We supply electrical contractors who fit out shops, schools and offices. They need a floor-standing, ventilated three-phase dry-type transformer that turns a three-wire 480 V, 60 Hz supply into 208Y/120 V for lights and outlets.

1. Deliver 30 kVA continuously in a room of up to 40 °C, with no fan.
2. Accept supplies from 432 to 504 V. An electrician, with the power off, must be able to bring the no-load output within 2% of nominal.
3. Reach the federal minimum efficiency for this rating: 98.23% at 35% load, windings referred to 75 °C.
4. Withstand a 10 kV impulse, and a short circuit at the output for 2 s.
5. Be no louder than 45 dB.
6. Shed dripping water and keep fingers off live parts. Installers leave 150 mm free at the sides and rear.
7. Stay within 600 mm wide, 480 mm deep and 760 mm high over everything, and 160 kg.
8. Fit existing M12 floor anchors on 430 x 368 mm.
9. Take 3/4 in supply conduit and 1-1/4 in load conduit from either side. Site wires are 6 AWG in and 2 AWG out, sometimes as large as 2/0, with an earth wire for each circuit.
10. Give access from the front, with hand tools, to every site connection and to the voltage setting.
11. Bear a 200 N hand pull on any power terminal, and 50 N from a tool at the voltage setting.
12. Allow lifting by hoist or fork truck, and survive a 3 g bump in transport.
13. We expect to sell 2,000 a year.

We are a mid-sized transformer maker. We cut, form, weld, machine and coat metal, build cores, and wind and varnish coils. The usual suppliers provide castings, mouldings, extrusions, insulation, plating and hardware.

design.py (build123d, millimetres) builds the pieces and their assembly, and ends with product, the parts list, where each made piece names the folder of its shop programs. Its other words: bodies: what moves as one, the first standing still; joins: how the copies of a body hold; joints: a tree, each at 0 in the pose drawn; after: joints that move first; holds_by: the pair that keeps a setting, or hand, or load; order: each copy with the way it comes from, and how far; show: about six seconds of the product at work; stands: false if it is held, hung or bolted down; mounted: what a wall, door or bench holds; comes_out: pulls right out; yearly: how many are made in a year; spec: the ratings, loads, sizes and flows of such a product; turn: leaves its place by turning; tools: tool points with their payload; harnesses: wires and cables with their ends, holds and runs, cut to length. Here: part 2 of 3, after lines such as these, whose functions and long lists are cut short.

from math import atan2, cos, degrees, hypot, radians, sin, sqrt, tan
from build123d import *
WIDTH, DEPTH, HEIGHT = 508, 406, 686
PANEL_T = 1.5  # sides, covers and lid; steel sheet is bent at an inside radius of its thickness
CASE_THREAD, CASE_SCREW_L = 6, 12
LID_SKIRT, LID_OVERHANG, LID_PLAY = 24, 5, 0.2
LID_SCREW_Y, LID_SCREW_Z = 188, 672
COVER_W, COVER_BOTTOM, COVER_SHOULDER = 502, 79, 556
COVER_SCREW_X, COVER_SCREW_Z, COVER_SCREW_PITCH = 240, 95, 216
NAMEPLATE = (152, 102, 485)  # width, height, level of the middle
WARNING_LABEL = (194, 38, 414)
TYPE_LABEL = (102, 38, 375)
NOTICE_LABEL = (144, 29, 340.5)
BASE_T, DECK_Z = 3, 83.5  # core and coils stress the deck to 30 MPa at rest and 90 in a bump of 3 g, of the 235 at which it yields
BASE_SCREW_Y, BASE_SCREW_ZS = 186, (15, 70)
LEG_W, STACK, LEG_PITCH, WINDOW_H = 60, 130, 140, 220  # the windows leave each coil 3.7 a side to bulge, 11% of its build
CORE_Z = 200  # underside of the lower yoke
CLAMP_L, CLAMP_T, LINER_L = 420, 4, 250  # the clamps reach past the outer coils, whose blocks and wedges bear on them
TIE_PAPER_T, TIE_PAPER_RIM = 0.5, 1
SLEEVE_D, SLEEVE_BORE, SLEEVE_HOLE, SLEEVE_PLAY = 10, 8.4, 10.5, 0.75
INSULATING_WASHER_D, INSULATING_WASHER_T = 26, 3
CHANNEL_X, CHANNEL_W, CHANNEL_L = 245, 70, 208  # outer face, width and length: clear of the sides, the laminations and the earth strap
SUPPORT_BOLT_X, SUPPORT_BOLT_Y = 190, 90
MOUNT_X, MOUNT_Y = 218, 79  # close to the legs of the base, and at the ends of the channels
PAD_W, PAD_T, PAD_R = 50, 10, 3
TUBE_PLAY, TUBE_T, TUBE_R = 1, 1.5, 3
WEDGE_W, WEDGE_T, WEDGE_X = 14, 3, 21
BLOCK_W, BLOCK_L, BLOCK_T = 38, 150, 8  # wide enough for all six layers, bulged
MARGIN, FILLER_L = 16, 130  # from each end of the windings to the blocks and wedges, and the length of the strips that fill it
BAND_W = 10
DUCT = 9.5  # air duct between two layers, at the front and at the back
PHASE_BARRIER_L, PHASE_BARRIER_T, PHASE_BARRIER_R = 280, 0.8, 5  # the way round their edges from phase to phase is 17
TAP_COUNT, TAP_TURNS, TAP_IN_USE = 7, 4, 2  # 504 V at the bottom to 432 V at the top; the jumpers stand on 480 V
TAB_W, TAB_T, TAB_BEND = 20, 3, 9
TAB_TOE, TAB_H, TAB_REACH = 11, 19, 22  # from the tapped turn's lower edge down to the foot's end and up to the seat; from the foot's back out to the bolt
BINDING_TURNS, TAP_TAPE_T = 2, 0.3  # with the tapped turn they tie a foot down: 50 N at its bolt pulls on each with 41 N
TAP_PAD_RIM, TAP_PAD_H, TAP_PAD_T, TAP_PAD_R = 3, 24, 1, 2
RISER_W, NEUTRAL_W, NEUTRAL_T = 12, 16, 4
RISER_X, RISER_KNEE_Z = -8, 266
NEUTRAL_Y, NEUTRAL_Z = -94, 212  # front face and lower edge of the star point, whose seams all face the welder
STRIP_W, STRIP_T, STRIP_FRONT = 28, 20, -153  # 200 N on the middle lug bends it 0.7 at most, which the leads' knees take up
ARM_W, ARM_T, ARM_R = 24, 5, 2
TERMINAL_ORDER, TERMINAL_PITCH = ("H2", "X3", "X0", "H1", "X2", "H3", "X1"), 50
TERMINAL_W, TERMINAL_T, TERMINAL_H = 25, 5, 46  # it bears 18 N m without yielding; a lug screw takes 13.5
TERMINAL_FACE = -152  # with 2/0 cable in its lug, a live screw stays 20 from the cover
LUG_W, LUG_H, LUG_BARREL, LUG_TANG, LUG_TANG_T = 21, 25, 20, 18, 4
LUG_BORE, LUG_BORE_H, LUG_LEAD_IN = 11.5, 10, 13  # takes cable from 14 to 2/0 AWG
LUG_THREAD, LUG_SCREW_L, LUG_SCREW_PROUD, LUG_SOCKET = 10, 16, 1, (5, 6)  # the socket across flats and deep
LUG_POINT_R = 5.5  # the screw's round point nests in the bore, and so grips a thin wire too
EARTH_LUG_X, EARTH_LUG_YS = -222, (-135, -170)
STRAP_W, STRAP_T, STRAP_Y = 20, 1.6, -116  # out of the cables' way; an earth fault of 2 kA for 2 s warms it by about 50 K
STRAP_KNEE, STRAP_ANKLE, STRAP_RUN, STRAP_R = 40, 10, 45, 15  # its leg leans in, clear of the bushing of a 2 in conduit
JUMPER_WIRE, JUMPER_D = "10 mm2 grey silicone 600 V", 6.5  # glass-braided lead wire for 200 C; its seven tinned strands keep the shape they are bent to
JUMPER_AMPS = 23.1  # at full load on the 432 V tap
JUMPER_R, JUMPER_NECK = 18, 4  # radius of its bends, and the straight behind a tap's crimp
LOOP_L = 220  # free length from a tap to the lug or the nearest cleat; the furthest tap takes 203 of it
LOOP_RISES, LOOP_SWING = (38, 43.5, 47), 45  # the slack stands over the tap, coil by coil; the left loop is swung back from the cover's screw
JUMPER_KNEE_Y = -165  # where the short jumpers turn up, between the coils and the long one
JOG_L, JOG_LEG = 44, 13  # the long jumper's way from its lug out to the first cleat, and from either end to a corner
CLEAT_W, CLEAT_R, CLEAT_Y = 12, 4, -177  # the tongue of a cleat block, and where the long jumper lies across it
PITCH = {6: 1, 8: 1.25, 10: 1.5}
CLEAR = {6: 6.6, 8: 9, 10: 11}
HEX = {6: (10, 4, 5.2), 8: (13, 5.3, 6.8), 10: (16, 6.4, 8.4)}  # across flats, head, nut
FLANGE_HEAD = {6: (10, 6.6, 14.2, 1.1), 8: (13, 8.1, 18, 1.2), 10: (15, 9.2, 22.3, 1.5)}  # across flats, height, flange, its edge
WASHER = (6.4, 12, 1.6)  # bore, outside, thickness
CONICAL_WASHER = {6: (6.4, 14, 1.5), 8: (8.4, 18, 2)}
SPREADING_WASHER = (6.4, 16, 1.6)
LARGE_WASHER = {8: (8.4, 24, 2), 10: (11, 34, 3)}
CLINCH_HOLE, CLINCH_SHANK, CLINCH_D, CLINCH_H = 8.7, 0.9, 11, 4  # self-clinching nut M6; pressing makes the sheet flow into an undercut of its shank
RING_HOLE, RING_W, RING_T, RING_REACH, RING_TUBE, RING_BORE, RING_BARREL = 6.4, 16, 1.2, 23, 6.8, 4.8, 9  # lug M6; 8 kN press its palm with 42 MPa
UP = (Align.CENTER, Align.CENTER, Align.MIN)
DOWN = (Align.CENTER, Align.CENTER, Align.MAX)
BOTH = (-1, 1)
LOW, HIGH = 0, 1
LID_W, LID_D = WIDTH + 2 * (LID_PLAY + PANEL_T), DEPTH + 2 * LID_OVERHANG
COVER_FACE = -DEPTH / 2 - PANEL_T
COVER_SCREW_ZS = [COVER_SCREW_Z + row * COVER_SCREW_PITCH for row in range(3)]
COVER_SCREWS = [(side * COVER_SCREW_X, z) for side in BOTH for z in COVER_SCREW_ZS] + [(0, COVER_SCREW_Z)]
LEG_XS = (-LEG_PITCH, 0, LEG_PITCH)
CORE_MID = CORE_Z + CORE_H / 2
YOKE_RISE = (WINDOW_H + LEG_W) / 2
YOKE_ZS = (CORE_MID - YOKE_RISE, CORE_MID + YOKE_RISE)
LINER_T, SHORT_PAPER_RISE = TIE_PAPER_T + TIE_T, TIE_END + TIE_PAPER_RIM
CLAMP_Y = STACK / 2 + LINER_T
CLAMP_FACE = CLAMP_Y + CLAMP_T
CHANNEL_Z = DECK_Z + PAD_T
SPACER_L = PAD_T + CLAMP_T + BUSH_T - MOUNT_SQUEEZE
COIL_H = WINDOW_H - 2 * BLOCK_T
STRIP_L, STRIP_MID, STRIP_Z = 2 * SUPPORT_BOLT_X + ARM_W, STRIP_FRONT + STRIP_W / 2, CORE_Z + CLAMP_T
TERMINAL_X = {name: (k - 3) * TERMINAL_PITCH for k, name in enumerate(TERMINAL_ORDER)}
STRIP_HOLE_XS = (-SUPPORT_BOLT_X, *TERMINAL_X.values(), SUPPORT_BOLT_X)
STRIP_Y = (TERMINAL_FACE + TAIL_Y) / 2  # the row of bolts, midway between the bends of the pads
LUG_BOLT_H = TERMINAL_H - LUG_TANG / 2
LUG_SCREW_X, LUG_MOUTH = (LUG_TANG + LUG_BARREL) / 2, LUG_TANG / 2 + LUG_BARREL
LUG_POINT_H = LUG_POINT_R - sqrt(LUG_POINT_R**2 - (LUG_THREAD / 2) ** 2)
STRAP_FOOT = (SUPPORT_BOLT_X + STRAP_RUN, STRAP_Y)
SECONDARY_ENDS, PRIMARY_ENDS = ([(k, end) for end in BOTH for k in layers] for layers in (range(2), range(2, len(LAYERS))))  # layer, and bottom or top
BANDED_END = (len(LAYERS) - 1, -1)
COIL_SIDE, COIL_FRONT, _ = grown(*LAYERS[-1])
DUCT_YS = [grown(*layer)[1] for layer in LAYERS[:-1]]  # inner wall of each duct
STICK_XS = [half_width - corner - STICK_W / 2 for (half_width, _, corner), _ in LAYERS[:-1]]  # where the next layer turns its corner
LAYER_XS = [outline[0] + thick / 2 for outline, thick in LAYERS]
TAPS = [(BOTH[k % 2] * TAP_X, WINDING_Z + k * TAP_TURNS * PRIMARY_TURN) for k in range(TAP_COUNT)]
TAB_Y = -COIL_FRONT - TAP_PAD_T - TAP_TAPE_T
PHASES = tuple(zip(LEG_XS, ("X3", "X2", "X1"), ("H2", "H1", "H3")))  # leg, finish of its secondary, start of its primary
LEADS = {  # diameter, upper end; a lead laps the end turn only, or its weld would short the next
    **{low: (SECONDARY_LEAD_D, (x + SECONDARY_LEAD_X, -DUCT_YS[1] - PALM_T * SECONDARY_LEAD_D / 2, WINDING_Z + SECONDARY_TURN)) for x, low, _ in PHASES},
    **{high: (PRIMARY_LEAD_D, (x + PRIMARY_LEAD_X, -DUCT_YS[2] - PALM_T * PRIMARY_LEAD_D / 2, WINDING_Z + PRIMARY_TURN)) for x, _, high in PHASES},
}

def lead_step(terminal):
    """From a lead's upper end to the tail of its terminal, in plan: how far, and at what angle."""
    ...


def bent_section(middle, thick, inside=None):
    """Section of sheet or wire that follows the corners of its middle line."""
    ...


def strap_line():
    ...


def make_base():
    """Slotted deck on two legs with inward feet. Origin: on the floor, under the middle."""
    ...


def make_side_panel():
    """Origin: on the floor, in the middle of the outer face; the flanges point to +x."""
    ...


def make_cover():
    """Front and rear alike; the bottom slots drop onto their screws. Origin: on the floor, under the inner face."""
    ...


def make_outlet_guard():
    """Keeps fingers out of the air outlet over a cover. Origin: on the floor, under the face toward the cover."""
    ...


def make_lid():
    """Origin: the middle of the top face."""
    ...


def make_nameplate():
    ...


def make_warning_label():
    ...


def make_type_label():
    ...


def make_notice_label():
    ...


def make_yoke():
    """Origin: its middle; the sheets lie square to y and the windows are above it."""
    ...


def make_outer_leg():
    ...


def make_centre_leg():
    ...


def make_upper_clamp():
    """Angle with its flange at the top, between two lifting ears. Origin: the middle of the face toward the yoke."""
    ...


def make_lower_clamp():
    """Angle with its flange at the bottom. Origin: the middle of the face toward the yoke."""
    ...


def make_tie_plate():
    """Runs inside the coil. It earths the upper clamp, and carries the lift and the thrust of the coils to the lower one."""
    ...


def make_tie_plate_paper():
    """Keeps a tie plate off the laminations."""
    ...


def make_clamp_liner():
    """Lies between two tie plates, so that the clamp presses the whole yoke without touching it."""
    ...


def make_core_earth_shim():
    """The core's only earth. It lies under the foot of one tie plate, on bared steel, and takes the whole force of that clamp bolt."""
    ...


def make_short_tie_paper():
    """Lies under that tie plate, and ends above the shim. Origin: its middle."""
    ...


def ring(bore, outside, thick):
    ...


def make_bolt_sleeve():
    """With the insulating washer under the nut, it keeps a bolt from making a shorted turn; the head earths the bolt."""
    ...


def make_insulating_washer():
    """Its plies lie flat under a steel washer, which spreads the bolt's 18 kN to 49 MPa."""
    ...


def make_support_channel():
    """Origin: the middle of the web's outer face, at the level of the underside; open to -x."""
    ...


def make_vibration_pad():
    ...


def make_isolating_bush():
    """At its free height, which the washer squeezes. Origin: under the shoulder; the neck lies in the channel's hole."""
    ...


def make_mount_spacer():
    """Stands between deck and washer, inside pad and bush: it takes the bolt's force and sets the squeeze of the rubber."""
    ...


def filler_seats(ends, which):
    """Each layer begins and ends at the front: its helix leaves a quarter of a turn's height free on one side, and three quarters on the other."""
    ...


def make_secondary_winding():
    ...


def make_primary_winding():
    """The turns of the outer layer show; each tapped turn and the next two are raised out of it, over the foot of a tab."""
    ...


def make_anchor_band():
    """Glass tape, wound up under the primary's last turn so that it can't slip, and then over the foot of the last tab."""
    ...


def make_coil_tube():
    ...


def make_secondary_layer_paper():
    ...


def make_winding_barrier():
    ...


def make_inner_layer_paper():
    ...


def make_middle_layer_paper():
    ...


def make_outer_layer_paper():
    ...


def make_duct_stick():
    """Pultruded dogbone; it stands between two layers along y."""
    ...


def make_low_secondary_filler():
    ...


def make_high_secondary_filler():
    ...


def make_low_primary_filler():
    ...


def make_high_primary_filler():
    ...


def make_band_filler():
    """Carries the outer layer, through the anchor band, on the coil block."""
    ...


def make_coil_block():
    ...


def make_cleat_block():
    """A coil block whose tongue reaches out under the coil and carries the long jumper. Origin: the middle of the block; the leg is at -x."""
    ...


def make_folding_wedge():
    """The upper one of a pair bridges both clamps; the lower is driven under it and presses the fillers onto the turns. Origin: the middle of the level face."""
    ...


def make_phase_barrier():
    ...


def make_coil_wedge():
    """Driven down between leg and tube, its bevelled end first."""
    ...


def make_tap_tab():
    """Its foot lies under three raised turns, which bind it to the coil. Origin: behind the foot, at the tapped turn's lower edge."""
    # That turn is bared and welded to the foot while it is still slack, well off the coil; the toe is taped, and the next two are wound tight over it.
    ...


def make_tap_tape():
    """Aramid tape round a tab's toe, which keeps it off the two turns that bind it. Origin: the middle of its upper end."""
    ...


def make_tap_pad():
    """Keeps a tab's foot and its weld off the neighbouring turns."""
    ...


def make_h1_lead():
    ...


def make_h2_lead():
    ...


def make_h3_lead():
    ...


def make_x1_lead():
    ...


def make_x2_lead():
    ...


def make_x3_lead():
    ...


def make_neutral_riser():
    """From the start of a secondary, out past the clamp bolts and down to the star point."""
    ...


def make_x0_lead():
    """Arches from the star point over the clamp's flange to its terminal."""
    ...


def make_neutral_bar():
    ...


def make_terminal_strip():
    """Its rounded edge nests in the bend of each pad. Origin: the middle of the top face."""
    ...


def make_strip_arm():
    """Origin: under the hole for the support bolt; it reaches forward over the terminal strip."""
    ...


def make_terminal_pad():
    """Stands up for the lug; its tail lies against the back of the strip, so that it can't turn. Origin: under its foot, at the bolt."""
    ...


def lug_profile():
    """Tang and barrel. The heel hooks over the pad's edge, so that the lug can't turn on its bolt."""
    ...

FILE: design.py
def make_cable_lug():
    """A slice of extrusion. Origin: under the tang, at the bolt; the cable comes from +x and shows over the tang."""
    with BuildPart() as lug:
        with BuildSketch(Plane.XZ):
            add(lug_profile())
        extrude(amount=LUG_W / 2, both=True)
        Hole(CLEAR[6] / 2)
        with Locations(Plane.YZ.offset(LUG_MOUTH) * Pos(0, LUG_BORE_H)):
            CounterSinkHole(LUG_BORE / 2, LUG_LEAD_IN / 2, counter_sink_angle=90)
        with Locations((LUG_SCREW_X, 0, LUG_H)):
            Hole(LUG_THREAD / 2, LUG_H - LUG_BORE_H)
    return lug.part


def make_earth_strap():
    """Bridges the rubber mounts, with two easy bows that let them give. Origin: under its upper end, at the bolt."""
    (_, top), *_, (_, foot) = strap_line()
    with BuildPart() as strap:
        with BuildSketch(Plane.XZ):
            add(bent_section(strap_line(), STRAP_T, STRAP_R))
        extrude(amount=STRAP_W / 2, both=True)
        with Locations((0, 0, top), (STRAP_RUN, 0, foot)):
            Hole(CLEAR[6] / 2, STRAP_T)
    return strap.part


# ---- Bought parts


def hexagon(flats, height):
    with BuildPart() as prism:
        with BuildSketch():
            RegularPolygon(flats / 2, 6, major_radius=False)
        extrude(amount=height)
        Cone(0.475 * flats + height * tan(radians(60)), 0.475 * flats, height, align=UP, mode=Mode.INTERSECT)
    return prism.part


def flanged_hexagon(d, height):
    flats, _, flange, edge = FLANGE_HEAD[d]
    with BuildPart() as head:
        add(hexagon(flats, height))
        Cylinder(flange / 2, edge, align=UP)
        with Locations((0, 0, edge)):
            Cone(flange / 2, 0.475 * flats, 0.22 * (flange - flats), align=UP)
    return head.part


def bolt(head, d, length):
    with BuildPart() as screw:
        Cylinder(d / 2, length, align=DOWN)
        chamfer(screw.edges().sort_by(Axis.Z)[0], 0.6)
        add(head)
    return screw.part


def nut(blank, d):
    with BuildPart() as tapped_blank:
        add(blank)
        Hole(d / 2)
    return tapped_blank.part


def make_flange_bolt(d, length):
    return bolt(flanged_hexagon(d, FLANGE_HEAD[d][1]), d, length)


def make_hex_bolt(d, length):
    return bolt(hexagon(*HEX[d][:2]), d, length)


def make_flange_nut(d):
    return nut(flanged_hexagon(d, d), d)


def make_hex_nut(d):
    return nut(hexagon(HEX[d][0], HEX[d][2]), d)


def make_washer():
    return ring(*WASHER)


def make_spreading_washer():
    return ring(*SPREADING_WASHER)


def make_conical_washer(d):
    return ring(*CONICAL_WASHER[d])


def make_large_washer(d):
    return ring(*LARGE_WASHER[d])


def make_mount_nut():
    flats, _, height = HEX[10]
    with BuildPart() as blank:
        add(hexagon(flats, height))
        with Locations((0, 0, height)):
            Cone(7.5, 6.4, 3, align=UP)
    return nut(blank.part, 10)


def make_clinch_nut():
    with BuildPart() as blank:
        Cylinder(CLINCH_D / 2, CLINCH_H, align=UP)
        Cylinder(CLINCH_HOLE / 2, CLINCH_SHANK, align=DOWN)
    return nut(blank.part, 6)


def make_lug_screw():
    flats, depth = LUG_SOCKET
    rim = (LUG_THREAD / 2, LUG_POINT_H - LUG_SCREW_L)
    with BuildPart() as screw:
        with BuildSketch(Plane.XZ):
            with BuildLine():
                Polyline((0, -LUG_SCREW_L), (0, 0), (LUG_THREAD / 2, 0), rim)
                RadiusArc(rim, (0, -LUG_SCREW_L), LUG_POINT_R)
            make_face()
        revolve()
        with BuildSketch():
            RegularPolygon(flats / 2, 6, major_radius=False)
        extrude(amount=-depth, mode=Mode.SUBTRACT)
    return screw.part


def make_ring_terminal():
    """Origin: under the palm, at the bolt; the cable leaves along +x."""
    with BuildPart() as terminal:
        with BuildSketch():
            Circle(RING_W / 2)
            Rectangle(RING_W / 2, RING_W, align=(Align.MIN, Align.CENTER))
            Circle(RING_HOLE / 2, mode=Mode.SUBTRACT)
        extrude(amount=RING_T)
        with BuildSketch(Plane.YZ.offset(RING_W / 2)):
            with Locations((0, RING_T / 2)):
                RectangleRounded(RING_W, RING_T, 0.2 * RING_T)
        with BuildSketch(Plane.YZ.offset(RING_REACH - RING_BARREL)):
            with Locations((0, RING_TUBE / 2)):
                RectangleRounded(RING_TUBE, RING_TUBE, RING_TUBE / 2 - 0.02)
        loft()
        for d, mode in ((RING_TUBE, Mode.ADD), (RING_BORE, Mode.SUBTRACT)):
            with BuildSketch(Plane.YZ.offset(RING_REACH)):
                with Locations((0, RING_TUBE / 2)):
                    Circle(d / 2)
            extrude(amount=-RING_BARREL, mode=mode)
    return terminal.part


# ---- Places

ROUND = (Rot(0, 0, 0), Rot(0, 0, 180))  # a piece, and its like on the opposite side
FORWARD, LEFTWARD, FLIP = Rot(90, 0, 0), Rot(0, -90, 0), Rot(180, 0, 0)


def along(places, distance):
    return [place * Pos(0, 0, distance) for place in places]


def far_side(seats, grip):
    """Where the nuts bear, for bolts that bear at these seats."""
    return [seat * FLIP for seat in along(seats, -grip)]


def on_cover(size):
    return Pos(0, COVER_FACE, size[2]) * FORWARD


SIDE_SCREWS_AT = [turn * Pos(-WIDTH / 2, end * BASE_SCREW_Y, z) * LEFTWARD for turn in ROUND for end in BOTH for z in BASE_SCREW_ZS]
COVER_SCREWS_AT = [turn * Pos(x, COVER_FACE, z) * FORWARD for turn in ROUND for x, z in COVER_SCREWS]
LID_SCREWS_AT = [turn * Pos(-LID_W / 2, end * LID_SCREW_Y, LID_SCREW_Z) * LEFTWARD for turn in ROUND for end in BOTH]

MOUNTS_AT = [Pos(side * MOUNT_X, end * MOUNT_Y, DECK_Z) for side in BOTH for end in BOTH]
BUSHES_AT = along(MOUNTS_AT, PAD_T + CLAMP_T)
CLAMP_BOLTS_AT = [Pos(side * LEG_PITCH, -CLAMP_FACE, z) * FORWARD for z in YOKE_ZS for side in BOTH]
INSULATING_WASHERS_AT = far_side(CLAMP_BOLTS_AT, 2 * CLAMP_FACE)
CLAMP_NUTS_AT = along(INSULATING_WASHERS_AT, INSULATING_WASHER_T + LARGE_WASHER[8][2])
ARMS_AT = [Pos(side * SUPPORT_BOLT_X, -SUPPORT_BOLT_Y, STRIP_Z) for side in BOTH]
SUPPORT_BOLTS_AT = [Pos(side * SUPPORT_BOLT_X, end * SUPPORT_BOLT_Y, CORE_Z - CLAMP_T) * FLIP for end in BOTH for side in BOTH]
SUPPORT_NUTS_AT = far_side(SUPPORT_BOLTS_AT[:2], 2 * CLAMP_T + ARM_T) + far_side(SUPPORT_BOLTS_AT[2:], 2 * CLAMP_T)

COILS_AT = [Pos(x, 0, CORE_MID) for x in LEG_XS]
STICKS_AT = [coil * turn * Pos(side * x, y + DUCT / 2) for coil in COILS_AT for x, y in zip(STICK_XS, DUCT_YS) for turn in ROUND for side in BOTH]
SECONDARY_FILLERS_AT, PRIMARY_FILLERS_AT = (
    [[coil * seat for coil in COILS_AT for seat in filler_seats(ends, which)] for which in (LOW, HIGH)]
    for ends in (SECONDARY_ENDS, [end for end in PRIMARY_ENDS if end != BANDED_END])
)
BAND_FILLERS_AT = [coil * Pos(side * LAYER_XS[-1], 0, (MARGIN - BAND_W - COIL_H) / 2) for coil in COILS_AT for side in BOTH]
TABS_AT = [Pos(leg + x, TAB_Y, z) for leg in LEG_XS for x, z in TAPS]
TAP_PADS_AT = [tab * Pos(0, TAP_TAPE_T + TAP_PAD_T, TAP_PAD_H / 2 - TAB_TOE - TAP_PAD_RIM) * FORWARD for tab in TABS_AT]
COIL_SIDES_AT = [coil * Pos(side * (LEG_W / 2 + TUBE_PLAY + BLOCK_W / 2), 0) for coil in COILS_AT for side in BOTH]
BLOCKS_AT = along(COIL_SIDES_AT, -(COIL_H + BLOCK_T) / 2)
CLEAT_BLOCKS_AT = [BLOCKS_AT[0] * Rot(0, 180, 0), BLOCKS_AT[3]]  # left of the left leg, and right of the middle one
COIL_BLOCKS_AT = BLOCKS_AT[1:3] + BLOCKS_AT[4:]
FOLDING_WEDGES_AT = along(COIL_SIDES_AT, COIL_H / 2) + [under_yoke * FLIP for under_yoke in along(COIL_SIDES_AT, WINDOW_H / 2)]
COIL_WEDGES_AT = [coil * turn * Pos(side * WEDGE_X, -(STACK + WEDGE_T) / 2) for coil in COILS_AT for turn in ROUND for side in BOTH]
TIE_PAPERS_AT = [turn * leg * Pos(0, -STACK / 2) * FORWARD for turn in ROUND for leg in COILS_AT[::2]]
LEADS_AT = {name: Pos(top) * Rot(0, 0, lead_step(name)[1]) for name, (_, top) in LEADS.items()}

PADS_AT = [Pos(x, STRIP_Y, STRIP_Z) for x in TERMINAL_X.values()]
STRIP_BOLTS_AT = [Pos(x, STRIP_Y, STRIP_Z - STRIP_T) * FLIP for x in STRIP_HOLE_XS]
STRIP_NUTS_AT = far_side([STRIP_BOLTS_AT[0], STRIP_BOLTS_AT[-1]], STRIP_T + ARM_T)
CLINCH_NUTS_AT = [  # two in the base, six in the flanges of each side, two under the lid in each side, two in each terminal pad
    *[turn * Pos(0, DEPTH / 2 - BASE_T, COVER_SCREW_Z) * FORWARD for turn in ROUND],
    *[Pos(side * COVER_SCREW_X, 0, z) * turn * Pos(0, DEPTH / 2 - PANEL_T) * FORWARD for side in BOTH for turn in ROUND for z in COVER_SCREW_ZS],
    *far_side(LID_SCREWS_AT, LID_PLAY + 2 * PANEL_T),
    *along(PADS_AT, TERMINAL_T),
    *far_side([pad * Pos(0, TERMINAL_FACE - STRIP_Y, LUG_BOLT_H) * FORWARD for pad in PADS_AT], TERMINAL_T),
]
LUGS_AT = {name: Pos(x, TERMINAL_FACE, STRIP_Z + LUG_BOLT_H) * FORWARD * Rot(0, 0, -90) for name, x in sorted(TERMINAL_X.items())}
EARTH_LUGS_AT = [Pos(EARTH_LUG_X, y, DECK_Z) for y in EARTH_LUG_YS]
ALL_LUGS_AT = [*LUGS_AT.values(), *EARTH_LUGS_AT]  # H1 to H3, X0 to X3, earth
LUG_SEATS = along(ALL_LUGS_AT, LUG_TANG_T)
LUG_SCREWS_AT = [lug * Pos(LUG_SCREW_X, 0, LUG_H + LUG_SCREW_PROUD) for lug in ALL_LUGS_AT]
STRAP_AT = Pos(SUPPORT_BOLT_X, STRAP_Y, STRIP_Z + ARM_T)
EARTH_BOLTS = (  # seat and grip, at each end of the strap
    (STRAP_AT * Pos(0, 0, STRAP_T), STRAP_T + ARM_T),
    (Pos(*STRAP_FOOT, DECK_Z + STRAP_T), STRAP_T + BASE_T),
)
EARTH_SEATS = [seat for seat, _ in EARTH_BOLTS]

# The delta, for the left, middle and right coil: the terminal that its jumper goes to, and how far its ring leans to the right there
DELTA = (("H3", -45), ("H2", 50), ("H1", 45))
TAP_RINGS_AT = [tab * Pos(0, -TAB_REACH, TAB_H) * ROUND[1] for tab in TABS_AT[TAP_IN_USE::TAP_COUNT]]  # they point away from the other column of taps
LUG_RINGS_AT = {name: LUGS_AT[name] * Pos(0, 0, LUG_TANG_T) * Rot(0, 0, 180 - lean) for name, lean in DELTA[::-1]}
RINGS_AT = [*TAP_RINGS_AT, *LUG_RINGS_AT.values()]
# Each joint that carries the load is drawn to 6 N m; a flat washer takes the rim of the conical one.
# A tap's bolt is held by one open-ended spanner while another turns the nut, so that the tab bears none of the torque.
LUG_WASHERS_AT, TAP_WASHERS_AT = along(LUG_SEATS[:3], RING_T) + LUG_SEATS[3:7], far_side(TAP_RINGS_AT, TAB_T)
LUG_SPRINGS_AT = along(LUG_WASHERS_AT, SPREADING_WASHER[2])
CONTACT_NUTS_AT = (  # earth lugs, taps, strap
    far_side(LUG_SEATS[7:], LUG_TANG_T + BASE_T)
    + along(TAP_WASHERS_AT, SPREADING_WASHER[2])
    + [place for seat, grip in EARTH_BOLTS for place in far_side([seat], grip)]
)

if __name__ == "__main__":
    def placed(piece, places):
        return [place * piece for place in places]

    case_screw, short_bolt = make_flange_bolt(CASE_THREAD, CASE_SCREW_L), make_hex_bolt(6, 16)
    assembly = Compound(children=[
        Location((0, 0, 0)) * make_base(),  # Base-1
        *placed(make_side_panel(), [turn * Pos(-WIDTH / 2, 0, 0) for turn in ROUND]),  # Side panel
        *placed(make_cover(), [turn * Pos(0, -DEPTH / 2, 0) for turn in ROUND]),  # Cover
        *placed(make_outlet_guard(), [turn * Pos(0, COVER_FACE, 0) for turn in ROUND]),  # Outlet guard
        Location((0, 0, HEIGHT)) * make_lid(),  # Lid-1
        *placed(case_screw, SIDE_SCREWS_AT),  # Side screw
        *placed(make_flange_nut(CASE_THREAD), far_side(SIDE_SCREWS_AT, PANEL_T + BASE_T)),  # Side nut
        *placed(case_screw, COVER_SCREWS_AT),  # Cover screw
        *placed(case_screw, LID_SCREWS_AT),  # Lid screw
        *placed(make_clinch_nut(), CLINCH_NUTS_AT),  # Clinch nut
        on_cover(NAMEPLATE) * make_nameplate(),  # Nameplate-1
        on_cover(WARNING_LABEL) * make_warning_label(),  # Warning label-1
        on_cover(TYPE_LABEL) * make_type_label(),  # Type label-1
        on_cover(NOTICE_LABEL) * make_notice_label(),  # Notice label-1

        *placed(make_yoke(), [Pos(0, 0, YOKE_ZS[0]), Pos(0, 0, YOKE_ZS[1]) * Rot(0, 180, 0)]),  # Yoke
        *placed(make_outer_leg(), COILS_AT[::2]),  # Outer leg
        COILS_AT[1] * make_centre_leg(),  # Centre leg-1
        *placed(make_lower_clamp(), [turn * Pos(0, -CLAMP_Y, YOKE_ZS[0]) for turn in ROUND]),  # Lower clamp
        *placed(make_upper_clamp(), [turn * Pos(0, -CLAMP_Y, YOKE_ZS[1]) for turn in ROUND]),  # Upper clamp
        *placed(make_clamp_liner(), [turn * Pos(0, -(STACK + LINER_T) / 2, z) for z in YOKE_ZS for turn in ROUND]),  # Clamp liner
        *placed(make_tie_plate(), along(TIE_PAPERS_AT, TIE_PAPER_T)),  # Tie plate
        *placed(make_tie_plate_paper(), TIE_PAPERS_AT[1:]),  # Tie plate paper
        TIE_PAPERS_AT[0] * Pos(0, SHORT_PAPER_RISE) * make_short_tie_paper(),  # Short tie paper-1
        TIE_PAPERS_AT[0] * Pos(0, -YOKE_RISE) * make_core_earth_shim(),  # Core earth shim-1
        *placed(make_bolt_sleeve(), far_side(CLAMP_BOLTS_AT, SLEEVE_PLAY)),  # Bolt sleeve
        *placed(make_insulating_washer(), INSULATING_WASHERS_AT),  # Insulating washer
        *placed(make_large_washer(8), CLAMP_BOLTS_AT + along(INSULATING_WASHERS_AT, INSULATING_WASHER_T)),  # Clamp washer
        *placed(make_hex_bolt(8, 160), along(CLAMP_BOLTS_AT, LARGE_WASHER[8][2])),  # Clamp bolt
        *placed(make_conical_washer(8), CLAMP_NUTS_AT),  # Clamp conical washer
        *placed(make_hex_nut(8), along(CLAMP_NUTS_AT, CONICAL_WASHER[8][2])),  # Clamp nut
        *placed(make_support_channel(), [turn * Pos(CHANNEL_X, 0, CHANNEL_Z) for turn in ROUND]),  # Support channel
        *placed(make_flange_bolt(8, 25), SUPPORT_BOLTS_AT),  # Support bolt
        *placed(make_flange_nut(8), SUPPORT_NUTS_AT),  # Support nut
        *placed(make_vibration_pad(), MOUNTS_AT),  # Vibration pad
        *placed(make_isolating_bush(), BUSHES_AT),  # Isolating bush
        *placed(make_mount_spacer(), MOUNTS_AT),  # Mount spacer
        *placed(make_flange_bolt(10, 40), far_side(MOUNTS_AT, BASE_T)),  # Mount bolt
        *placed(make_large_washer(10), along(MOUNTS_AT, SPACER_L)),  # Mount washer
        *placed(make_mount_nut(), along(MOUNTS_AT, SPACER_L + LARGE_WASHER[10][2])),  # Mount nut

        *placed(make_coil_tube(), COILS_AT),  # Coil tube
        *placed(make_secondary_winding(), COILS_AT),  # Secondary winding
        *placed(make_secondary_layer_paper(), COILS_AT),  # Secondary layer paper
        *placed(make_winding_barrier(), COILS_AT),  # Winding barrier
        *placed(make_primary_winding(), COILS_AT),  # Primary winding
        *placed(make_inner_layer_paper(), COILS_AT),  # Inner layer paper
        *placed(make_middle_layer_paper(), COILS_AT),  # Middle layer paper
        *placed(make_outer_layer_paper(), COILS_AT),  # Outer layer paper
        *placed(make_anchor_band(), COILS_AT),  # Anchor band
        *placed(make_duct_stick(), STICKS_AT),  # Duct stick
        *placed(make_low_secondary_filler(), SECONDARY_FILLERS_AT[LOW]),  # Low secondary filler
        *placed(make_high_secondary_filler(), SECONDARY_FILLERS_AT[HIGH]),  # High secondary filler
        *placed(make_low_primary_filler(), PRIMARY_FILLERS_AT[LOW]),  # Low primary filler
        *placed(make_high_primary_filler(), PRIMARY_FILLERS_AT[HIGH]),  # High primary filler
        *placed(make_band_filler(), BAND_FILLERS_AT),  # Band filler
        *placed(make_phase_barrier(), [coil * turn * Pos(COIL_SIDE + PHASE_BARRIER_T, 0) * LEFTWARD for coil in COILS_AT for turn in ROUND]),  # Phase barrier
        *placed(make_tap_tab(), TABS_AT),  # Tap tab
        *placed(make_tap_tape(), [tab * Pos(0, -TAB_T / 2) for tab in TABS_AT]),  # Tap tape
        *placed(make_tap_pad(), TAP_PADS_AT),  # Tap pad
        *placed(make_coil_wedge(), COIL_WEDGES_AT),  # Coil wedge
        *placed(make_coil_block(), COIL_BLOCKS_AT),  # Coil block
        *placed(make_cleat_block(), CLEAT_BLOCKS_AT),  # Cleat block
        *placed(make_folding_wedge(), FOLDING_WEDGES_AT),  # Folding wedge

        LEADS_AT["H1"] * make_h1_lead(),  # H1 lead-1
        LEADS_AT["H2"] * make_h2_lead(),  # H2 lead-1
        LEADS_AT["H3"] * make_h3_lead(),  # H3 lead-1
        Location((TERMINAL_X["X0"], 0, 0)) * make_x0_lead(),  # X0 lead-1
        LEADS_AT["X1"] * make_x1_lead(),  # X1 lead-1
        LEADS_AT["X2"] * make_x2_lead(),  # X2 lead-1
        LEADS_AT["X3"] * make_x3_lead(),  # X3 lead-1
        *placed(make_neutral_riser(), [Pos(x + RISER_X, 0, 0) for x in LEG_XS]),  # Neutral riser
        Location((RISER_X, NEUTRAL_Y + NEUTRAL_T / 2, NEUTRAL_Z + NEUTRAL_W / 2)) * make_neutral_bar(),  # Neutral bar-1
        *placed(make_strip_arm(), ARMS_AT),  # Strip arm
        Location((0, STRIP_MID, STRIP_Z)) * make_terminal_strip(),  # Terminal strip-1
        *placed(make_terminal_pad(), PADS_AT),  # Terminal pad
        *placed(make_flange_bolt(6, 35), STRIP_BOLTS_AT),  # Strip bolt
        *placed(make_flange_nut(6), STRIP_NUTS_AT),  # Strip nut
        *placed(make_cable_lug(), ALL_LUGS_AT),  # Cable lug
        *placed(make_lug_screw(), LUG_SCREWS_AT),  # Lug screw
        *placed(make_ring_terminal(), RINGS_AT),  # Ring terminal
        *placed(make_washer(), LUG_SEATS[7:] + EARTH_SEATS),  # Contact washer
        *placed(make_hex_bolt(6, 20), along(LUG_SPRINGS_AT, CONICAL_WASHER[6][2]) + along(LUG_SEATS[7:], WASHER[2])),  # Lug bolt
        *placed(short_bolt, along(TAP_RINGS_AT, RING_T + SPREADING_WASHER[2])),  # Tap bolt
        STRAP_AT * make_earth_strap(),  # Earth strap-1
        *placed(short_bolt, along(EARTH_SEATS, WASHER[2])),  # Earth bolt
        *placed(make_spreading_washer(), LUG_WASHERS_AT + TAP_WASHERS_AT + along(TAP_RINGS_AT, RING_T)),  # Spreading washer
        *placed(make_conical_washer(6), CONTACT_NUTS_AT + LUG_SPRINGS_AT),  # Contact conical washer
        *placed(make_hex_nut(6), along(CONTACT_NUTS_AT, CONICAL_WASHER[6][2])),  # Contact nut
    ])


# ---- The product

ABOVE, BELOW, FRONT, REAR, LEFT, RIGHT = [0, 0, 1], [0, 0, -1], [0, -1, 0], [0, 1, 0], [-1, 0, 0], [1, 0, 0]
GREY, CORE_GREY = "#747b7c paint", "#34322f varnish"
VARNISHED_STEEL = "#4a3f33 paint"  # the film that the varnish dip leaves
CREAM, PAPER, AMBER, GLASS_POLYESTER, RED = "#e0cf9c plastic", "#e8dcb5 plastic", "#cfae4e plastic", "#a8905c plastic", "#a8402c plastic"


def copies(piece, first, last):
    return [f"{piece}-{n}" for n in range(first, last + 1)]


def batch(piece, size, k):
    """The copies of the k-th set of that size, counted from 0."""
    return copies(piece, k * size + 1, (k + 1) * size)


def put(names, way, travel):
    return {"put": names, "from": way, "travel": travel}


def from_both_faces(names):
    """The first half of these copies goes on the front of the core, the second on its back."""
    half = len(names) // 2
    return [put(names[:half], FRONT, 100), put(names[half:], REAR, 100)]


def wound(*names):
    return {"put": list(names), "in_place": "wound"}


def made(name, material, finish, **more):
    return {name: {"folder": name.lower().replace(" ", "_"), "material": material, "finish": finish, **more}}


def thread(d, start, end, male=False):
    return {"male": male, "d": d, "pitch": PITCH[d], "from": start, "to": end}


def flange_bolt(d, length, grams):
    return {"bought": f"hex flange bolt M{d} x {length}, class 8.8, zinc plated, DIN 6921", "material": "steel, class 8.8", "finish": "zinc steel",
            "grams": grams, "threads": [thread(d, [0, 0, -2 * PITCH[d]], [0, 0, -length], male=True)]}


def flange_nut(d, grams):
    """Its teeth lock it against the hum, and bite into the steel for the earth."""
    return {"bought": f"serrated flange nut M{d}, class 8, zinc plated, DIN 6923", "material": "steel, class 8", "finish": "zinc steel",
            "grams": grams, "threads": [thread(d, [0, 0, 0], [0, 0, d])]}


def conical_washer(d, grams):
    return {"bought": f"conical washer DIN 6796 M{d}, drawn pressed flat", "material": "spring steel", "finish": "zinc steel", "grams": grams}


def large_washer(standard, d, grams):
    _, outside, thick = LARGE_WASHER[d]
    return {"bought": f"large or penny washer {standard} M{d}, {outside} x {thick}, zinc steel", "material": "mild steel", "finish": "zinc steel", "grams": grams}


def point(place):
    return [round(v, 3) for v in place.position]


def heading(axis, sign=1):
    return [round(sign * v, 4) for v in axis.direction]

def screw_joint(copy, place, d, turns):
    name = copy.lower().replace("-", " ")
    return {"name": name, "type": "screw", "on": "case", "moves": name, "at": point(place), "axis": heading(place.z_axis),
            "pitch": PITCH[d], "range": [360 * t for t in turns], "comes_out": True}


def turned(screws, turns):
    return {joint["name"]: 360 * turns for joint in screws}


def behind(ring_at, distance=0):
    """On the wire's axis, so far behind the barrel of a ring terminal."""
    return ring_at * Pos(RING_REACH + distance, 0, RING_TUBE / 2)


def rings_of(k):
    """The ring terminals of the k-th coil's jumper: at its tap, and at its lug."""
    return [f"Ring terminal-{n}" for n in (k + 1, len(RINGS_AT) - k)]


def ring_end(copy, ring_at, on):
    return {"on": on, "drawn": copy, "by": "ring M6", "at": point(behind(ring_at)), "out": heading(ring_at.x_axis), "row": heading(ring_at.z_axis)}


def tap_loop(k, swing=0):
    """Corners of the loop that lets a jumper reach all seven taps: over the crest, and down to its ring terminal."""
    foot = behind(TAP_RINGS_AT[k], JUMPER_NECK + JUMPER_R)
    crest = foot * Pos(0, 0, LOOP_RISES[k]) * Rot(0, 0, -swing)
    return [point(crest * Pos(2 * JUMPER_R, 0)), point(crest), point(foot)]


def jumper(k, via, **more):
    """From a tap of the k-th coil to the lug of the next phase. Its ring terminals are crimped on at the bench, and go on with it."""
    (terminal, _), (tap_ring, lug_ring) = DELTA[k], rings_of(k)
    ends = {"lug": ring_end(lug_ring, LUG_RINGS_AT[terminal], f"Cable lug-{list(LUGS_AT).index(terminal) + 1}"),
            "tap": ring_end(tap_ring, TAP_RINGS_AT[k], batch("Tap tab", TAP_COUNT, k)[TAP_IN_USE])}
    return {"name": f"{terminal} jumper", "after": tap_ring, "ends": ends, **more,
            "runs": [{"via": ["lug", *via, "tap"], "dressed": True}], "wires": [[terminal, "lug.1", "tap.1", JUMPER_WIRE, JUMPER_AMPS]]}


def short_jumper(k):
    """Slants up from its lug and rises between two coils. It stands by itself between its two bolts."""
    (terminal, lean), loop = DELTA[k], tap_loop(k)
    start, x = behind(LUG_RINGS_AT[terminal]).position, loop[0][0]
    knee = Pos(x, JUMPER_KNEE_Y, start.Z + (x - start.X) / tan(radians(lean)))
    return jumper(k, [LOOP_L, point(knee), *loop])


def cleat_tie(copy, place):
    """The tie is of PEEK, for 240 C. It is drawn tight once both ends are bolted, and stays when the tap is changed."""
    return {"tie": copy, "material": "PEEK", "at": point(place), "along": LEFT, "after": "Contact nut-3"}


def long_jumper():
    """Lies on both cleat blocks, which keep it over the secondary's lugs, in front of the short jumpers and off the cover."""
    left, right = (Pos(block.position) * Pos(0, CLEAT_Y, (BLOCK_T + JUMPER_D) / 2) for block in CLEAT_BLOCKS_AT)
    loop = tap_loop(0, LOOP_SWING)
    via = [JOG_L, point(behind(LUG_RINGS_AT["H3"], JOG_LEG)), point(right * Pos(JOG_LEG, 0)), "right cleat",
           right.position.X - left.position.X, "left cleat",
           LOOP_L, point(left * Pos(-JOG_LEG, 0)), [*loop[0][:2], left.position.Z], *loop]
    return jumper(0, via, holds={"left cleat": cleat_tie("Cleat block-1", left), "right cleat": cleat_tie("Cleat block-2", right)})


def pad_of(terminal):
    return f"Terminal pad-{TERMINAL_ORDER.index(terminal) + 1}"


def fillers(winding_name, k):
    """Those of one coil's winding: the ones under its layers, and the ones over them."""
    ends = [end for end in {"secondary": SECONDARY_ENDS, "primary": PRIMARY_ENDS}[winding_name] if end != BANDED_END]
    return [[copy for height in ("Low", "High") for copy, (_, at) in zip(batch(f"{height} {winding_name} filler", len(ends), k), ends) if at == end] for end in BOTH]


def coil_joins(k):
    """Baked varnish bonds the coil; taps and leads are TIG welded to the bared conductor."""
    n, (_, low, high) = k + 1, PHASES[k]
    tube, secondary, primary = f"Coil tube-{n}", f"Secondary winding-{n}", f"Primary winding-{n}"
    leg, sticks = ("Outer leg-1", "Centre leg-1", "Outer leg-2")[k], batch("Duct stick", 20, k)
    on_secondary = [tube, f"Secondary layer paper-{n}", *sticks[:8], *sum(fillers("secondary", k), [])]
    on_primary = [f"Winding barrier-{n}", *[f"{which} layer paper-{n}" for which in ("Inner", "Middle", "Outer")], *sticks[8:],
                  *sum(fillers("primary", k), []), *batch("Phase barrier", 2, k), f"Anchor band-{n}", *batch("Tap pad", TAP_COUNT, k)]
    return [
        *[[copy, secondary, "glue"] for copy in on_secondary],
        *[[copy, primary, "glue"] for copy in on_primary],
        *[[copy, f"Winding barrier-{n}", "glue"] for copy in (secondary, *sticks[4:8])],
        *[[filler, f"Anchor band-{n}", "glue"] for filler in batch("Band filler", 2, k)],
        *[[tape, tab, "glue"] for tape, tab in zip(batch("Tap tape", TAP_COUNT, k), batch("Tap tab", TAP_COUNT, k))],
        *[[wedge, other, "glue"] for wedge in batch("Coil wedge", 4, k) for other in (tube, leg)],
        *[[copy, secondary, "weld"] for copy in (f"Neutral riser-{n}", f"{low} lead-1")],
        *[[copy, primary, "weld"] for copy in (f"{high} lead-1", *batch("Tap tab", TAP_COUNT, k))],
        [f"Neutral riser-{n}", "Neutral bar-1", "weld"],
    ]


def coil_groups(k):
    """Tube, secondary, barrier and primary are wound one over the other on one mandrel."""
    # Leads and tabs are welded to the slack conductor, clear of all paper, as the winder comes to them.
    # The tube goes on the mandrel first; papers, sticks, fillers, tabs, tapes, pads and band go in turn by turn, not before or after the windings
    n, (_, low, high) = k + 1, PHASES[k]
    sticks, thick, thin = batch("Duct stick", 20, k), fillers("secondary", k), fillers("primary", k)
    return [
        {"group": f"coil {n}", "steps": [
            {"put": [f"Secondary winding-{n}"]},
            put([f"Neutral riser-{n}"], BELOW, 40),
            put([f"{low} lead-1"], FRONT, 40),
            put(batch("Tap tab", TAP_COUNT, k), FRONT, 40),
            wound(f"Primary winding-{n}"),
            put([f"{high} lead-1"], BELOW, 40),
            wound(*batch("Tap tape", TAP_COUNT, k)),
            put(batch("Tap pad", TAP_COUNT, k), ABOVE, WINDOW_H),
            wound(f"Coil tube-{n}"),
            wound(f"Secondary layer paper-{n}"),
            put(sticks[:8], ABOVE, WINDOW_H),
            put(thick[0], BELOW, 30),
            put(thick[1], ABOVE, 30),
            wound(f"Winding barrier-{n}"),
            *[wound(f"{which} layer paper-{n}") for which in ("Inner", "Middle", "Outer")],
            wound(f"Anchor band-{n}"),
            put(sticks[8:], ABOVE, WINDOW_H),
            put(thin[0] + batch("Band filler", 2, k), BELOW, 30),
            put(thin[1], ABOVE, 30),
            put([f"Phase barrier-{2 * n - 1}"], RIGHT, 20),
            put([f"Phase barrier-{2 * n}"], LEFT, 20),
        ]},
    ]


def clamp_steps(clamp, k):
    """Clamps the lower (0) or the upper (1) yoke."""
    return [
        put(batch("Bolt sleeve", 2, k), FRONT, 240),
        *from_both_faces(batch("Clamp liner", 2, k)),
        *from_both_faces(copies(clamp, 1, 2)),
        put(batch("Clamp washer", 2, k), FRONT, 100),
        put(batch("Clamp bolt", 2, k), FRONT, 260),
        put(batch("Insulating washer", 2, k), REAR, 100),
        put(batch("Clamp washer", 2, k + 2), REAR, 100),
        put(batch("Clamp conical washer", 2, k), REAR, 100),
        put(batch("Clamp nut", 2, k), REAR, 100),
    ]


def earth_steps(n):
    """The n-th earth bolt. Its washer and nut are counted on from those of the earth lugs and taps."""
    washer, its_nut = len(EARTH_LUGS_AT) + n, len(EARTH_LUGS_AT) + len(TAP_RINGS_AT) + n
    return [put([f"Contact washer-{washer}"], ABOVE, 20), put([f"Earth bolt-{n}"], ABOVE, 25), *nut_steps(its_nut, its_nut, BELOW, 40)]


def clinch_steps(sheet):
    return [{"put": [sheet]}, *[put(nuts, way, 20) for nuts, way in CLINCHED[sheet]]]


def nut_steps(first, last, way, travel=15):
    return [put(copies(piece, first, last), way, travel) for piece in ("Contact conical washer", "Contact nut")]


CASE_SCREW = {"bought": f"hex flange head screw M{CASE_THREAD} x {CASE_SCREW_L}, threaded to the head, zinc plated", "material": "steel, class 8.8",
              "finish": "zinc steel", "grams": 7.5, "threads": [thread(CASE_THREAD, [0, 0, 0], [0, 0, -CASE_SCREW_L], male=True)]}
CLINCHED = {  # the nuts that are pressed into each piece, by the way they come from
    "Base-1": [(["Clinch nut-1"], FRONT), (["Clinch nut-2"], REAR)],
    "Side panel-1": [(copies("Clinch nut", 3, 5), FRONT), (copies("Clinch nut", 6, 8), REAR), (copies("Clinch nut", 15, 16), RIGHT)],
    "Side panel-2": [(copies("Clinch nut", 9, 11), FRONT), (copies("Clinch nut", 12, 14), REAR), (copies("Clinch nut", 17, 18), LEFT)],
    **{pad: [([foot], ABOVE), ([upright], REAR)]
       for pad, foot, upright in zip(copies("Terminal pad", 1, 7), copies("Clinch nut", 19, 25), copies("Clinch nut", 26, 32))},
}
# A cover has no pivot or guide: it is carried off by hand and stood on its edge on the floor
COVER_PULL, COVER_SWING, COVER_PIVOT, LID_LIFT = 56, 90, 20, 150
OFF_THREAD, OUT_OF_HOLE, LUG_SCREW_TURNS = 11, 13, (-3.8, 9)  # turns; a lug screw runs from the floor of the bore to off its thread
CARRIED_OFF = OUT_OF_HOLE + COVER_PULL / PITCH[CASE_THREAD]
LABELS = ["Nameplate-1", "Warning label-1", "Type label-1", "Notice label-1"]
FRONT_SCREWS, REAR_SCREWS, LID_SCREWS, LUG_SCREWS = (
    [screw_joint(copy, place, d, turns) for copy, place in zip(names, places)]
    for names, places, d, turns in (
        (batch("Cover screw", 7, 0), COVER_SCREWS_AT[:7], CASE_THREAD, (0, CARRIED_OFF)),
        (batch("Cover screw", 7, 1), COVER_SCREWS_AT[7:], CASE_THREAD, (0, CARRIED_OFF)),
        (copies("Lid screw", 1, 4), LID_SCREWS_AT, CASE_THREAD, (0, OUT_OF_HOLE)),
        (copies("Lug screw", 1, 9), LUG_SCREWS_AT, LUG_THREAD, LUG_SCREW_TURNS),
    )
)
FIRST_CLEARED = [screw for screw in FRONT_SCREWS if screw["at"][0] >= 0]

product = {
    "name": "Three-phase ventilated dry-type transformer, 30 kVA",
    "yearly": 2000,
    "pieces": {
        **made("Base", "mild steel S235", GREY),
        **made("Side panel", "steel DC01", GREY),
        **made("Cover", "steel DC01", GREY),
        **made("Outlet guard", "steel DC01", GREY),
        **made("Lid", "steel DC01", GREY),
        "Side screw": CASE_SCREW,
        "Side nut": flange_nut(CASE_THREAD, 3.8),
        "Cover screw": CASE_SCREW,
        "Lid screw": CASE_SCREW,
        "Clinch nut": {"bought": "CLINCH M6"},
        **made("Nameplate", "aluminium 5052-H32", "aluminium"),
        **made("Warning label", "polyester film", "#dedbd6 plastic"),
        **made("Type label", "polyester film", "#dedbd6 plastic"),
        **made("Notice label", "polyester film", "#dedbd6 plastic"),

        **made("Yoke", "grain-oriented electrical steel", CORE_GREY),
        **made("Outer leg", "grain-oriented electrical steel", CORE_GREY),
        **made("Centre leg", "grain-oriented electrical steel", CORE_GREY),
        **made("Lower clamp", "mild steel S235", VARNISHED_STEEL),
        **made("Upper clamp", "mild steel S235", VARNISHED_STEEL),
        **made("Clamp liner", "GPO-3 laminate", RED),
        **made("Tie plate", "galvanised steel DX51D", "zinc steel"),
        **made("Tie plate paper", "aramid paper", PAPER),
        **made("Short tie paper", "aramid paper", PAPER),
        **made("Core earth shim", "copper ETP", "tin"),
        **made("Bolt sleeve", "filament-wound GRP", GLASS_POLYESTER),
        **made("Insulating washer", "GPO-3 laminate", RED),
        "Clamp washer": large_washer("ISO7093", 8, 6.23),
        "Clamp bolt": {"bought": "ISO4017 M8x160"},
        "Clamp conical washer": conical_washer(8, 3.1),
        "Clamp nut": {"bought": "ISO4032 M8"},
        **made("Support channel", "mild steel S235", VARNISHED_STEEL),
        "Support bolt": flange_bolt(8, 25, 18.7),
        "Support nut": flange_nut(8, 7.86),
        **made("Vibration pad", "rubber CR", "black rubber"),
        **made("Isolating bush", "rubber CR", "black rubber"),
        **made("Mount spacer", "mild steel S235", "zinc steel"),
        "Mount bolt": flange_bolt(10, 40, 37.7),
        "Mount washer": large_washer("ISO7094", 10, 19.1),
        "Mount nut": {"bought": "ISO7040 M10"},

        **made("Coil tube", "insulation winding", PAPER),
        **made("Secondary winding", "aluminium winding", CREAM),
        **made("Secondary layer paper", "insulation winding", PAPER),
        **made("Winding barrier", "insulation winding", PAPER),
        **made("Primary winding", "aluminium winding", CREAM),
        **made("Inner layer paper", "insulation winding", PAPER),
        **made("Middle layer paper", "insulation winding", PAPER),
        **made("Outer layer paper", "insulation winding", PAPER),
        **made("Anchor band", "insulation winding", AMBER),
        **made("Duct stick", "pultruded GRP", GLASS_POLYESTER),
        **made("Low secondary filler", "pultruded GRP", GLASS_POLYESTER),
        **made("High secondary filler", "pultruded GRP", GLASS_POLYESTER),
        **made("Low primary filler", "pultruded GRP", GLASS_POLYESTER),
        **made("High primary filler", "pultruded GRP", GLASS_POLYESTER),
        **made("Band filler", "pultruded GRP", GLASS_POLYESTER),
        **made("Phase barrier", "aramid paper", PAPER),
        **made("Tap tab", "aluminium 6101-T6", "tin"),
        **made("Tap tape", "insulation winding", PAPER),
        **made("Tap pad", "mica sheet", AMBER),
        **made("Coil wedge", "GPO-3 laminate", RED),
        **made("Coil block", "GPO-3 laminate", RED),
        **made("Cleat block", "GPO-3 laminate", RED),
        **made("Folding wedge", "GPO-3 laminate", RED),

        **{name: piece for terminal in sorted(LEADS) for name, piece in made(f"{terminal} lead", "aluminium 1350", "black plastic").items()},
        **made("X0 lead", "aluminium 1350", "aluminium"),
        **made("Neutral riser", "aluminium 1350", "aluminium"),
        **made("Neutral bar", "aluminium 1350", "aluminium"),
        **made("Strip arm", "mild steel S235", "zinc steel"),
        **made("Terminal strip", "pultruded GRP", RED),
        **made("Terminal pad", "aluminium 6063-T6", "tin"),
        "Strip bolt": flange_bolt(6, 35, 12),
        "Strip nut": flange_nut(6, 3.8),
        **made("Cable lug", "aluminium 6101-T6", "tin", threads=[thread(LUG_THREAD, [LUG_SCREW_X, 0, LUG_H], [LUG_SCREW_X, 0, LUG_BORE_H])]),
        "Lug screw": {"bought": f"socket set screw for cable lugs M{LUG_THREAD} x {LUG_SCREW_L}, round point, zinc plated", "material": "steel, class 45H",
                      "finish": "zinc steel", "grams": 10, "threads": [thread(LUG_THREAD, [0, 0, 0], [0, 0, LUG_POINT_H - LUG_SCREW_L], male=True)]},
        "Ring terminal": {"bought": f"brazed-seam ring terminal 10 mm2, M6, tongue {RING_W} wide", "material": "copper, tinned", "finish": "tin", "grams": 4.8},
        "Contact washer": {"bought": "ISO7089 M6"},
        "Lug bolt": {"bought": "ISO4017 M6x20"},
        "Tap bolt": {"bought": "ISO4017 M6x16"},
        **made("Earth strap", "copper ETP", "tin"),
        "Earth bolt": {"bought": "ISO4017 M6x16"},
        "Spreading washer": {"bought": "plain washer M6, {} x {} x {}, zinc steel".format(*SPREADING_WASHER), "material": "mild steel", "finish": "zinc steel", "grams": 2.1},
        "Contact conical washer": conical_washer(6, 1.4),
        "Contact nut": {"bought": "ISO4032 M6"},
    },
    "bodies": {
        "case": ["Base-1"],
        "front cover": ["Cover-1", "Outlet guard-1", *LABELS],
        "rear cover": ["Cover-2", "Outlet guard-2"],
        "lid": ["Lid-1"],
        **{copy.lower().replace("-", " "): [copy] for copy in copies("Cover screw", 1, 14) + copies("Lid screw", 1, 4) + copies("Lug screw", 1, 9)},
    },
    "joins": [
        *[[name, "Cover-1", "glue"] for name in LABELS],  # self-adhesive
        *[[f"Outlet guard-{n}", f"Cover-{n}", "weld"] for n in (1, 2)],  # spot welded before they are coated
        # Clinched: the sheet flows into each nut's undercut, and holds it without interference
        *[[copy, sheet, "press"] for sheet, sets in CLINCHED.items() for nuts, _ in sets for copy in nuts],
        # In core and coils, glue is the varnish in which they are dipped and baked as one
        *[join for k in range(3) for join in coil_joins(k)],
        *[[block, "Lower clamp-1", "glue"] for block in copies("Coil block", 1, 4) + copies("Cleat block", 1, 2)],
        *[[f"Folding wedge-{n + 6}", other, "glue"] for n in range(1, 7) for other in (f"Folding wedge-{n}", "Upper clamp-1")],
        *[[liner, f"Yoke-{k + 1}", "glue"] for k in range(2) for liner in batch("Clamp liner", 2, k)],
        ["X0 lead-1", "Neutral bar-1", "weld"],
        *[[f"{name} lead-1", pad_of(name), "weld"] for name in TERMINAL_ORDER],
    ],
    "joints": [
        # The screws clamp a cover to both sides and the base, only while it is shut; its bottom three need only be loosened
        *[{"name": panel, "type": "turn-slide", "on": "case", "moves": panel, "at": [end * (COVER_W / 2 - COVER_PIVOT), end * DEPTH / 2, COVER_PIVOT],
           "axis": [0, end, 0], "range": {"slide": [0, COVER_PULL], "turn": [0, COVER_SWING]}, "comes_out": True,
           "holds_by": [copy, "Side panel-1"], "after": {**turned(screws, CARRIED_OFF), f"{panel}.slide": COVER_PULL}}
          for panel, copy, screws, end in (("front cover", "Cover-1", FRONT_SCREWS, -1), ("rear cover", "Cover-2", REAR_SCREWS, 1))],
        {"name": "lid", "type": "slide", "on": "case", "moves": "lid", "at": [0, 0, HEIGHT], "axis": ABOVE, "range": [0, LID_LIFT],
         "comes_out": True, "holds_by": "hand", "after": turned(LID_SCREWS, OUT_OF_HOLE)},
        *FRONT_SCREWS, *REAR_SCREWS, *LID_SCREWS, *LUG_SCREWS,
    ],
    # Supply: 480 V, 36.1 A (40.1 on the 432 V tap), switched and fused outside at 50 A. Three AWG6 go to lugs H1, H2, H3, and an AWG10 to the front earth lug.
    # Load: 208Y/120 V, 83.3 A. Four AWG2 leave lugs X1, X2, X3, X0, and an AWG8 the rear earth lug; the neutral is earthed in the panel that they feed.
    # These nine wires, one to a lug, are the installer's, as are their conduits: the unit leaves the works with its knockouts shut.
    # Primaries, 20.8 A (23.1 on the 432 V tap): from the left, they start at H2, H1, H3 on welded leads; from their taps, jumpers to H3, H2, H1 close the delta.
    # Secondaries, 83.3 A: they start at X0, by its lead, the neutral bar and the risers; from the left, they finish at X3, X2, X1 on welded leads.
    # Earth: from the core through shim, tie plate, clamps, strip arm and strap to the base and its two lugs; the case screws bond the panels on masked seats.
    # The jumpers bear 75 A. Their ends and cleats all ride on the core, so neither the rubber mounts nor a cover move them.
    "harnesses": [short_jumper(2), short_jumper(1), long_jumper()],
    "order": [
        *[group for k in range(3) for group in coil_groups(k)],
        *[{"group": f"{terminal} pad", "steps": clinch_steps(pad_of(terminal))} for terminal in TERMINAL_ORDER],
        {"group": "left side", "steps": clinch_steps("Side panel-1")},
        {"group": "right side", "steps": clinch_steps("Side panel-2")},
        {"group": "guarded front cover", "steps": [{"put": ["Cover-1"]}, put(["Outlet guard-1"], FRONT, 20)]},
        {"group": "guarded rear cover", "steps": [{"put": ["Cover-2"]}, put(["Outlet guard-2"], REAR, 20)]},
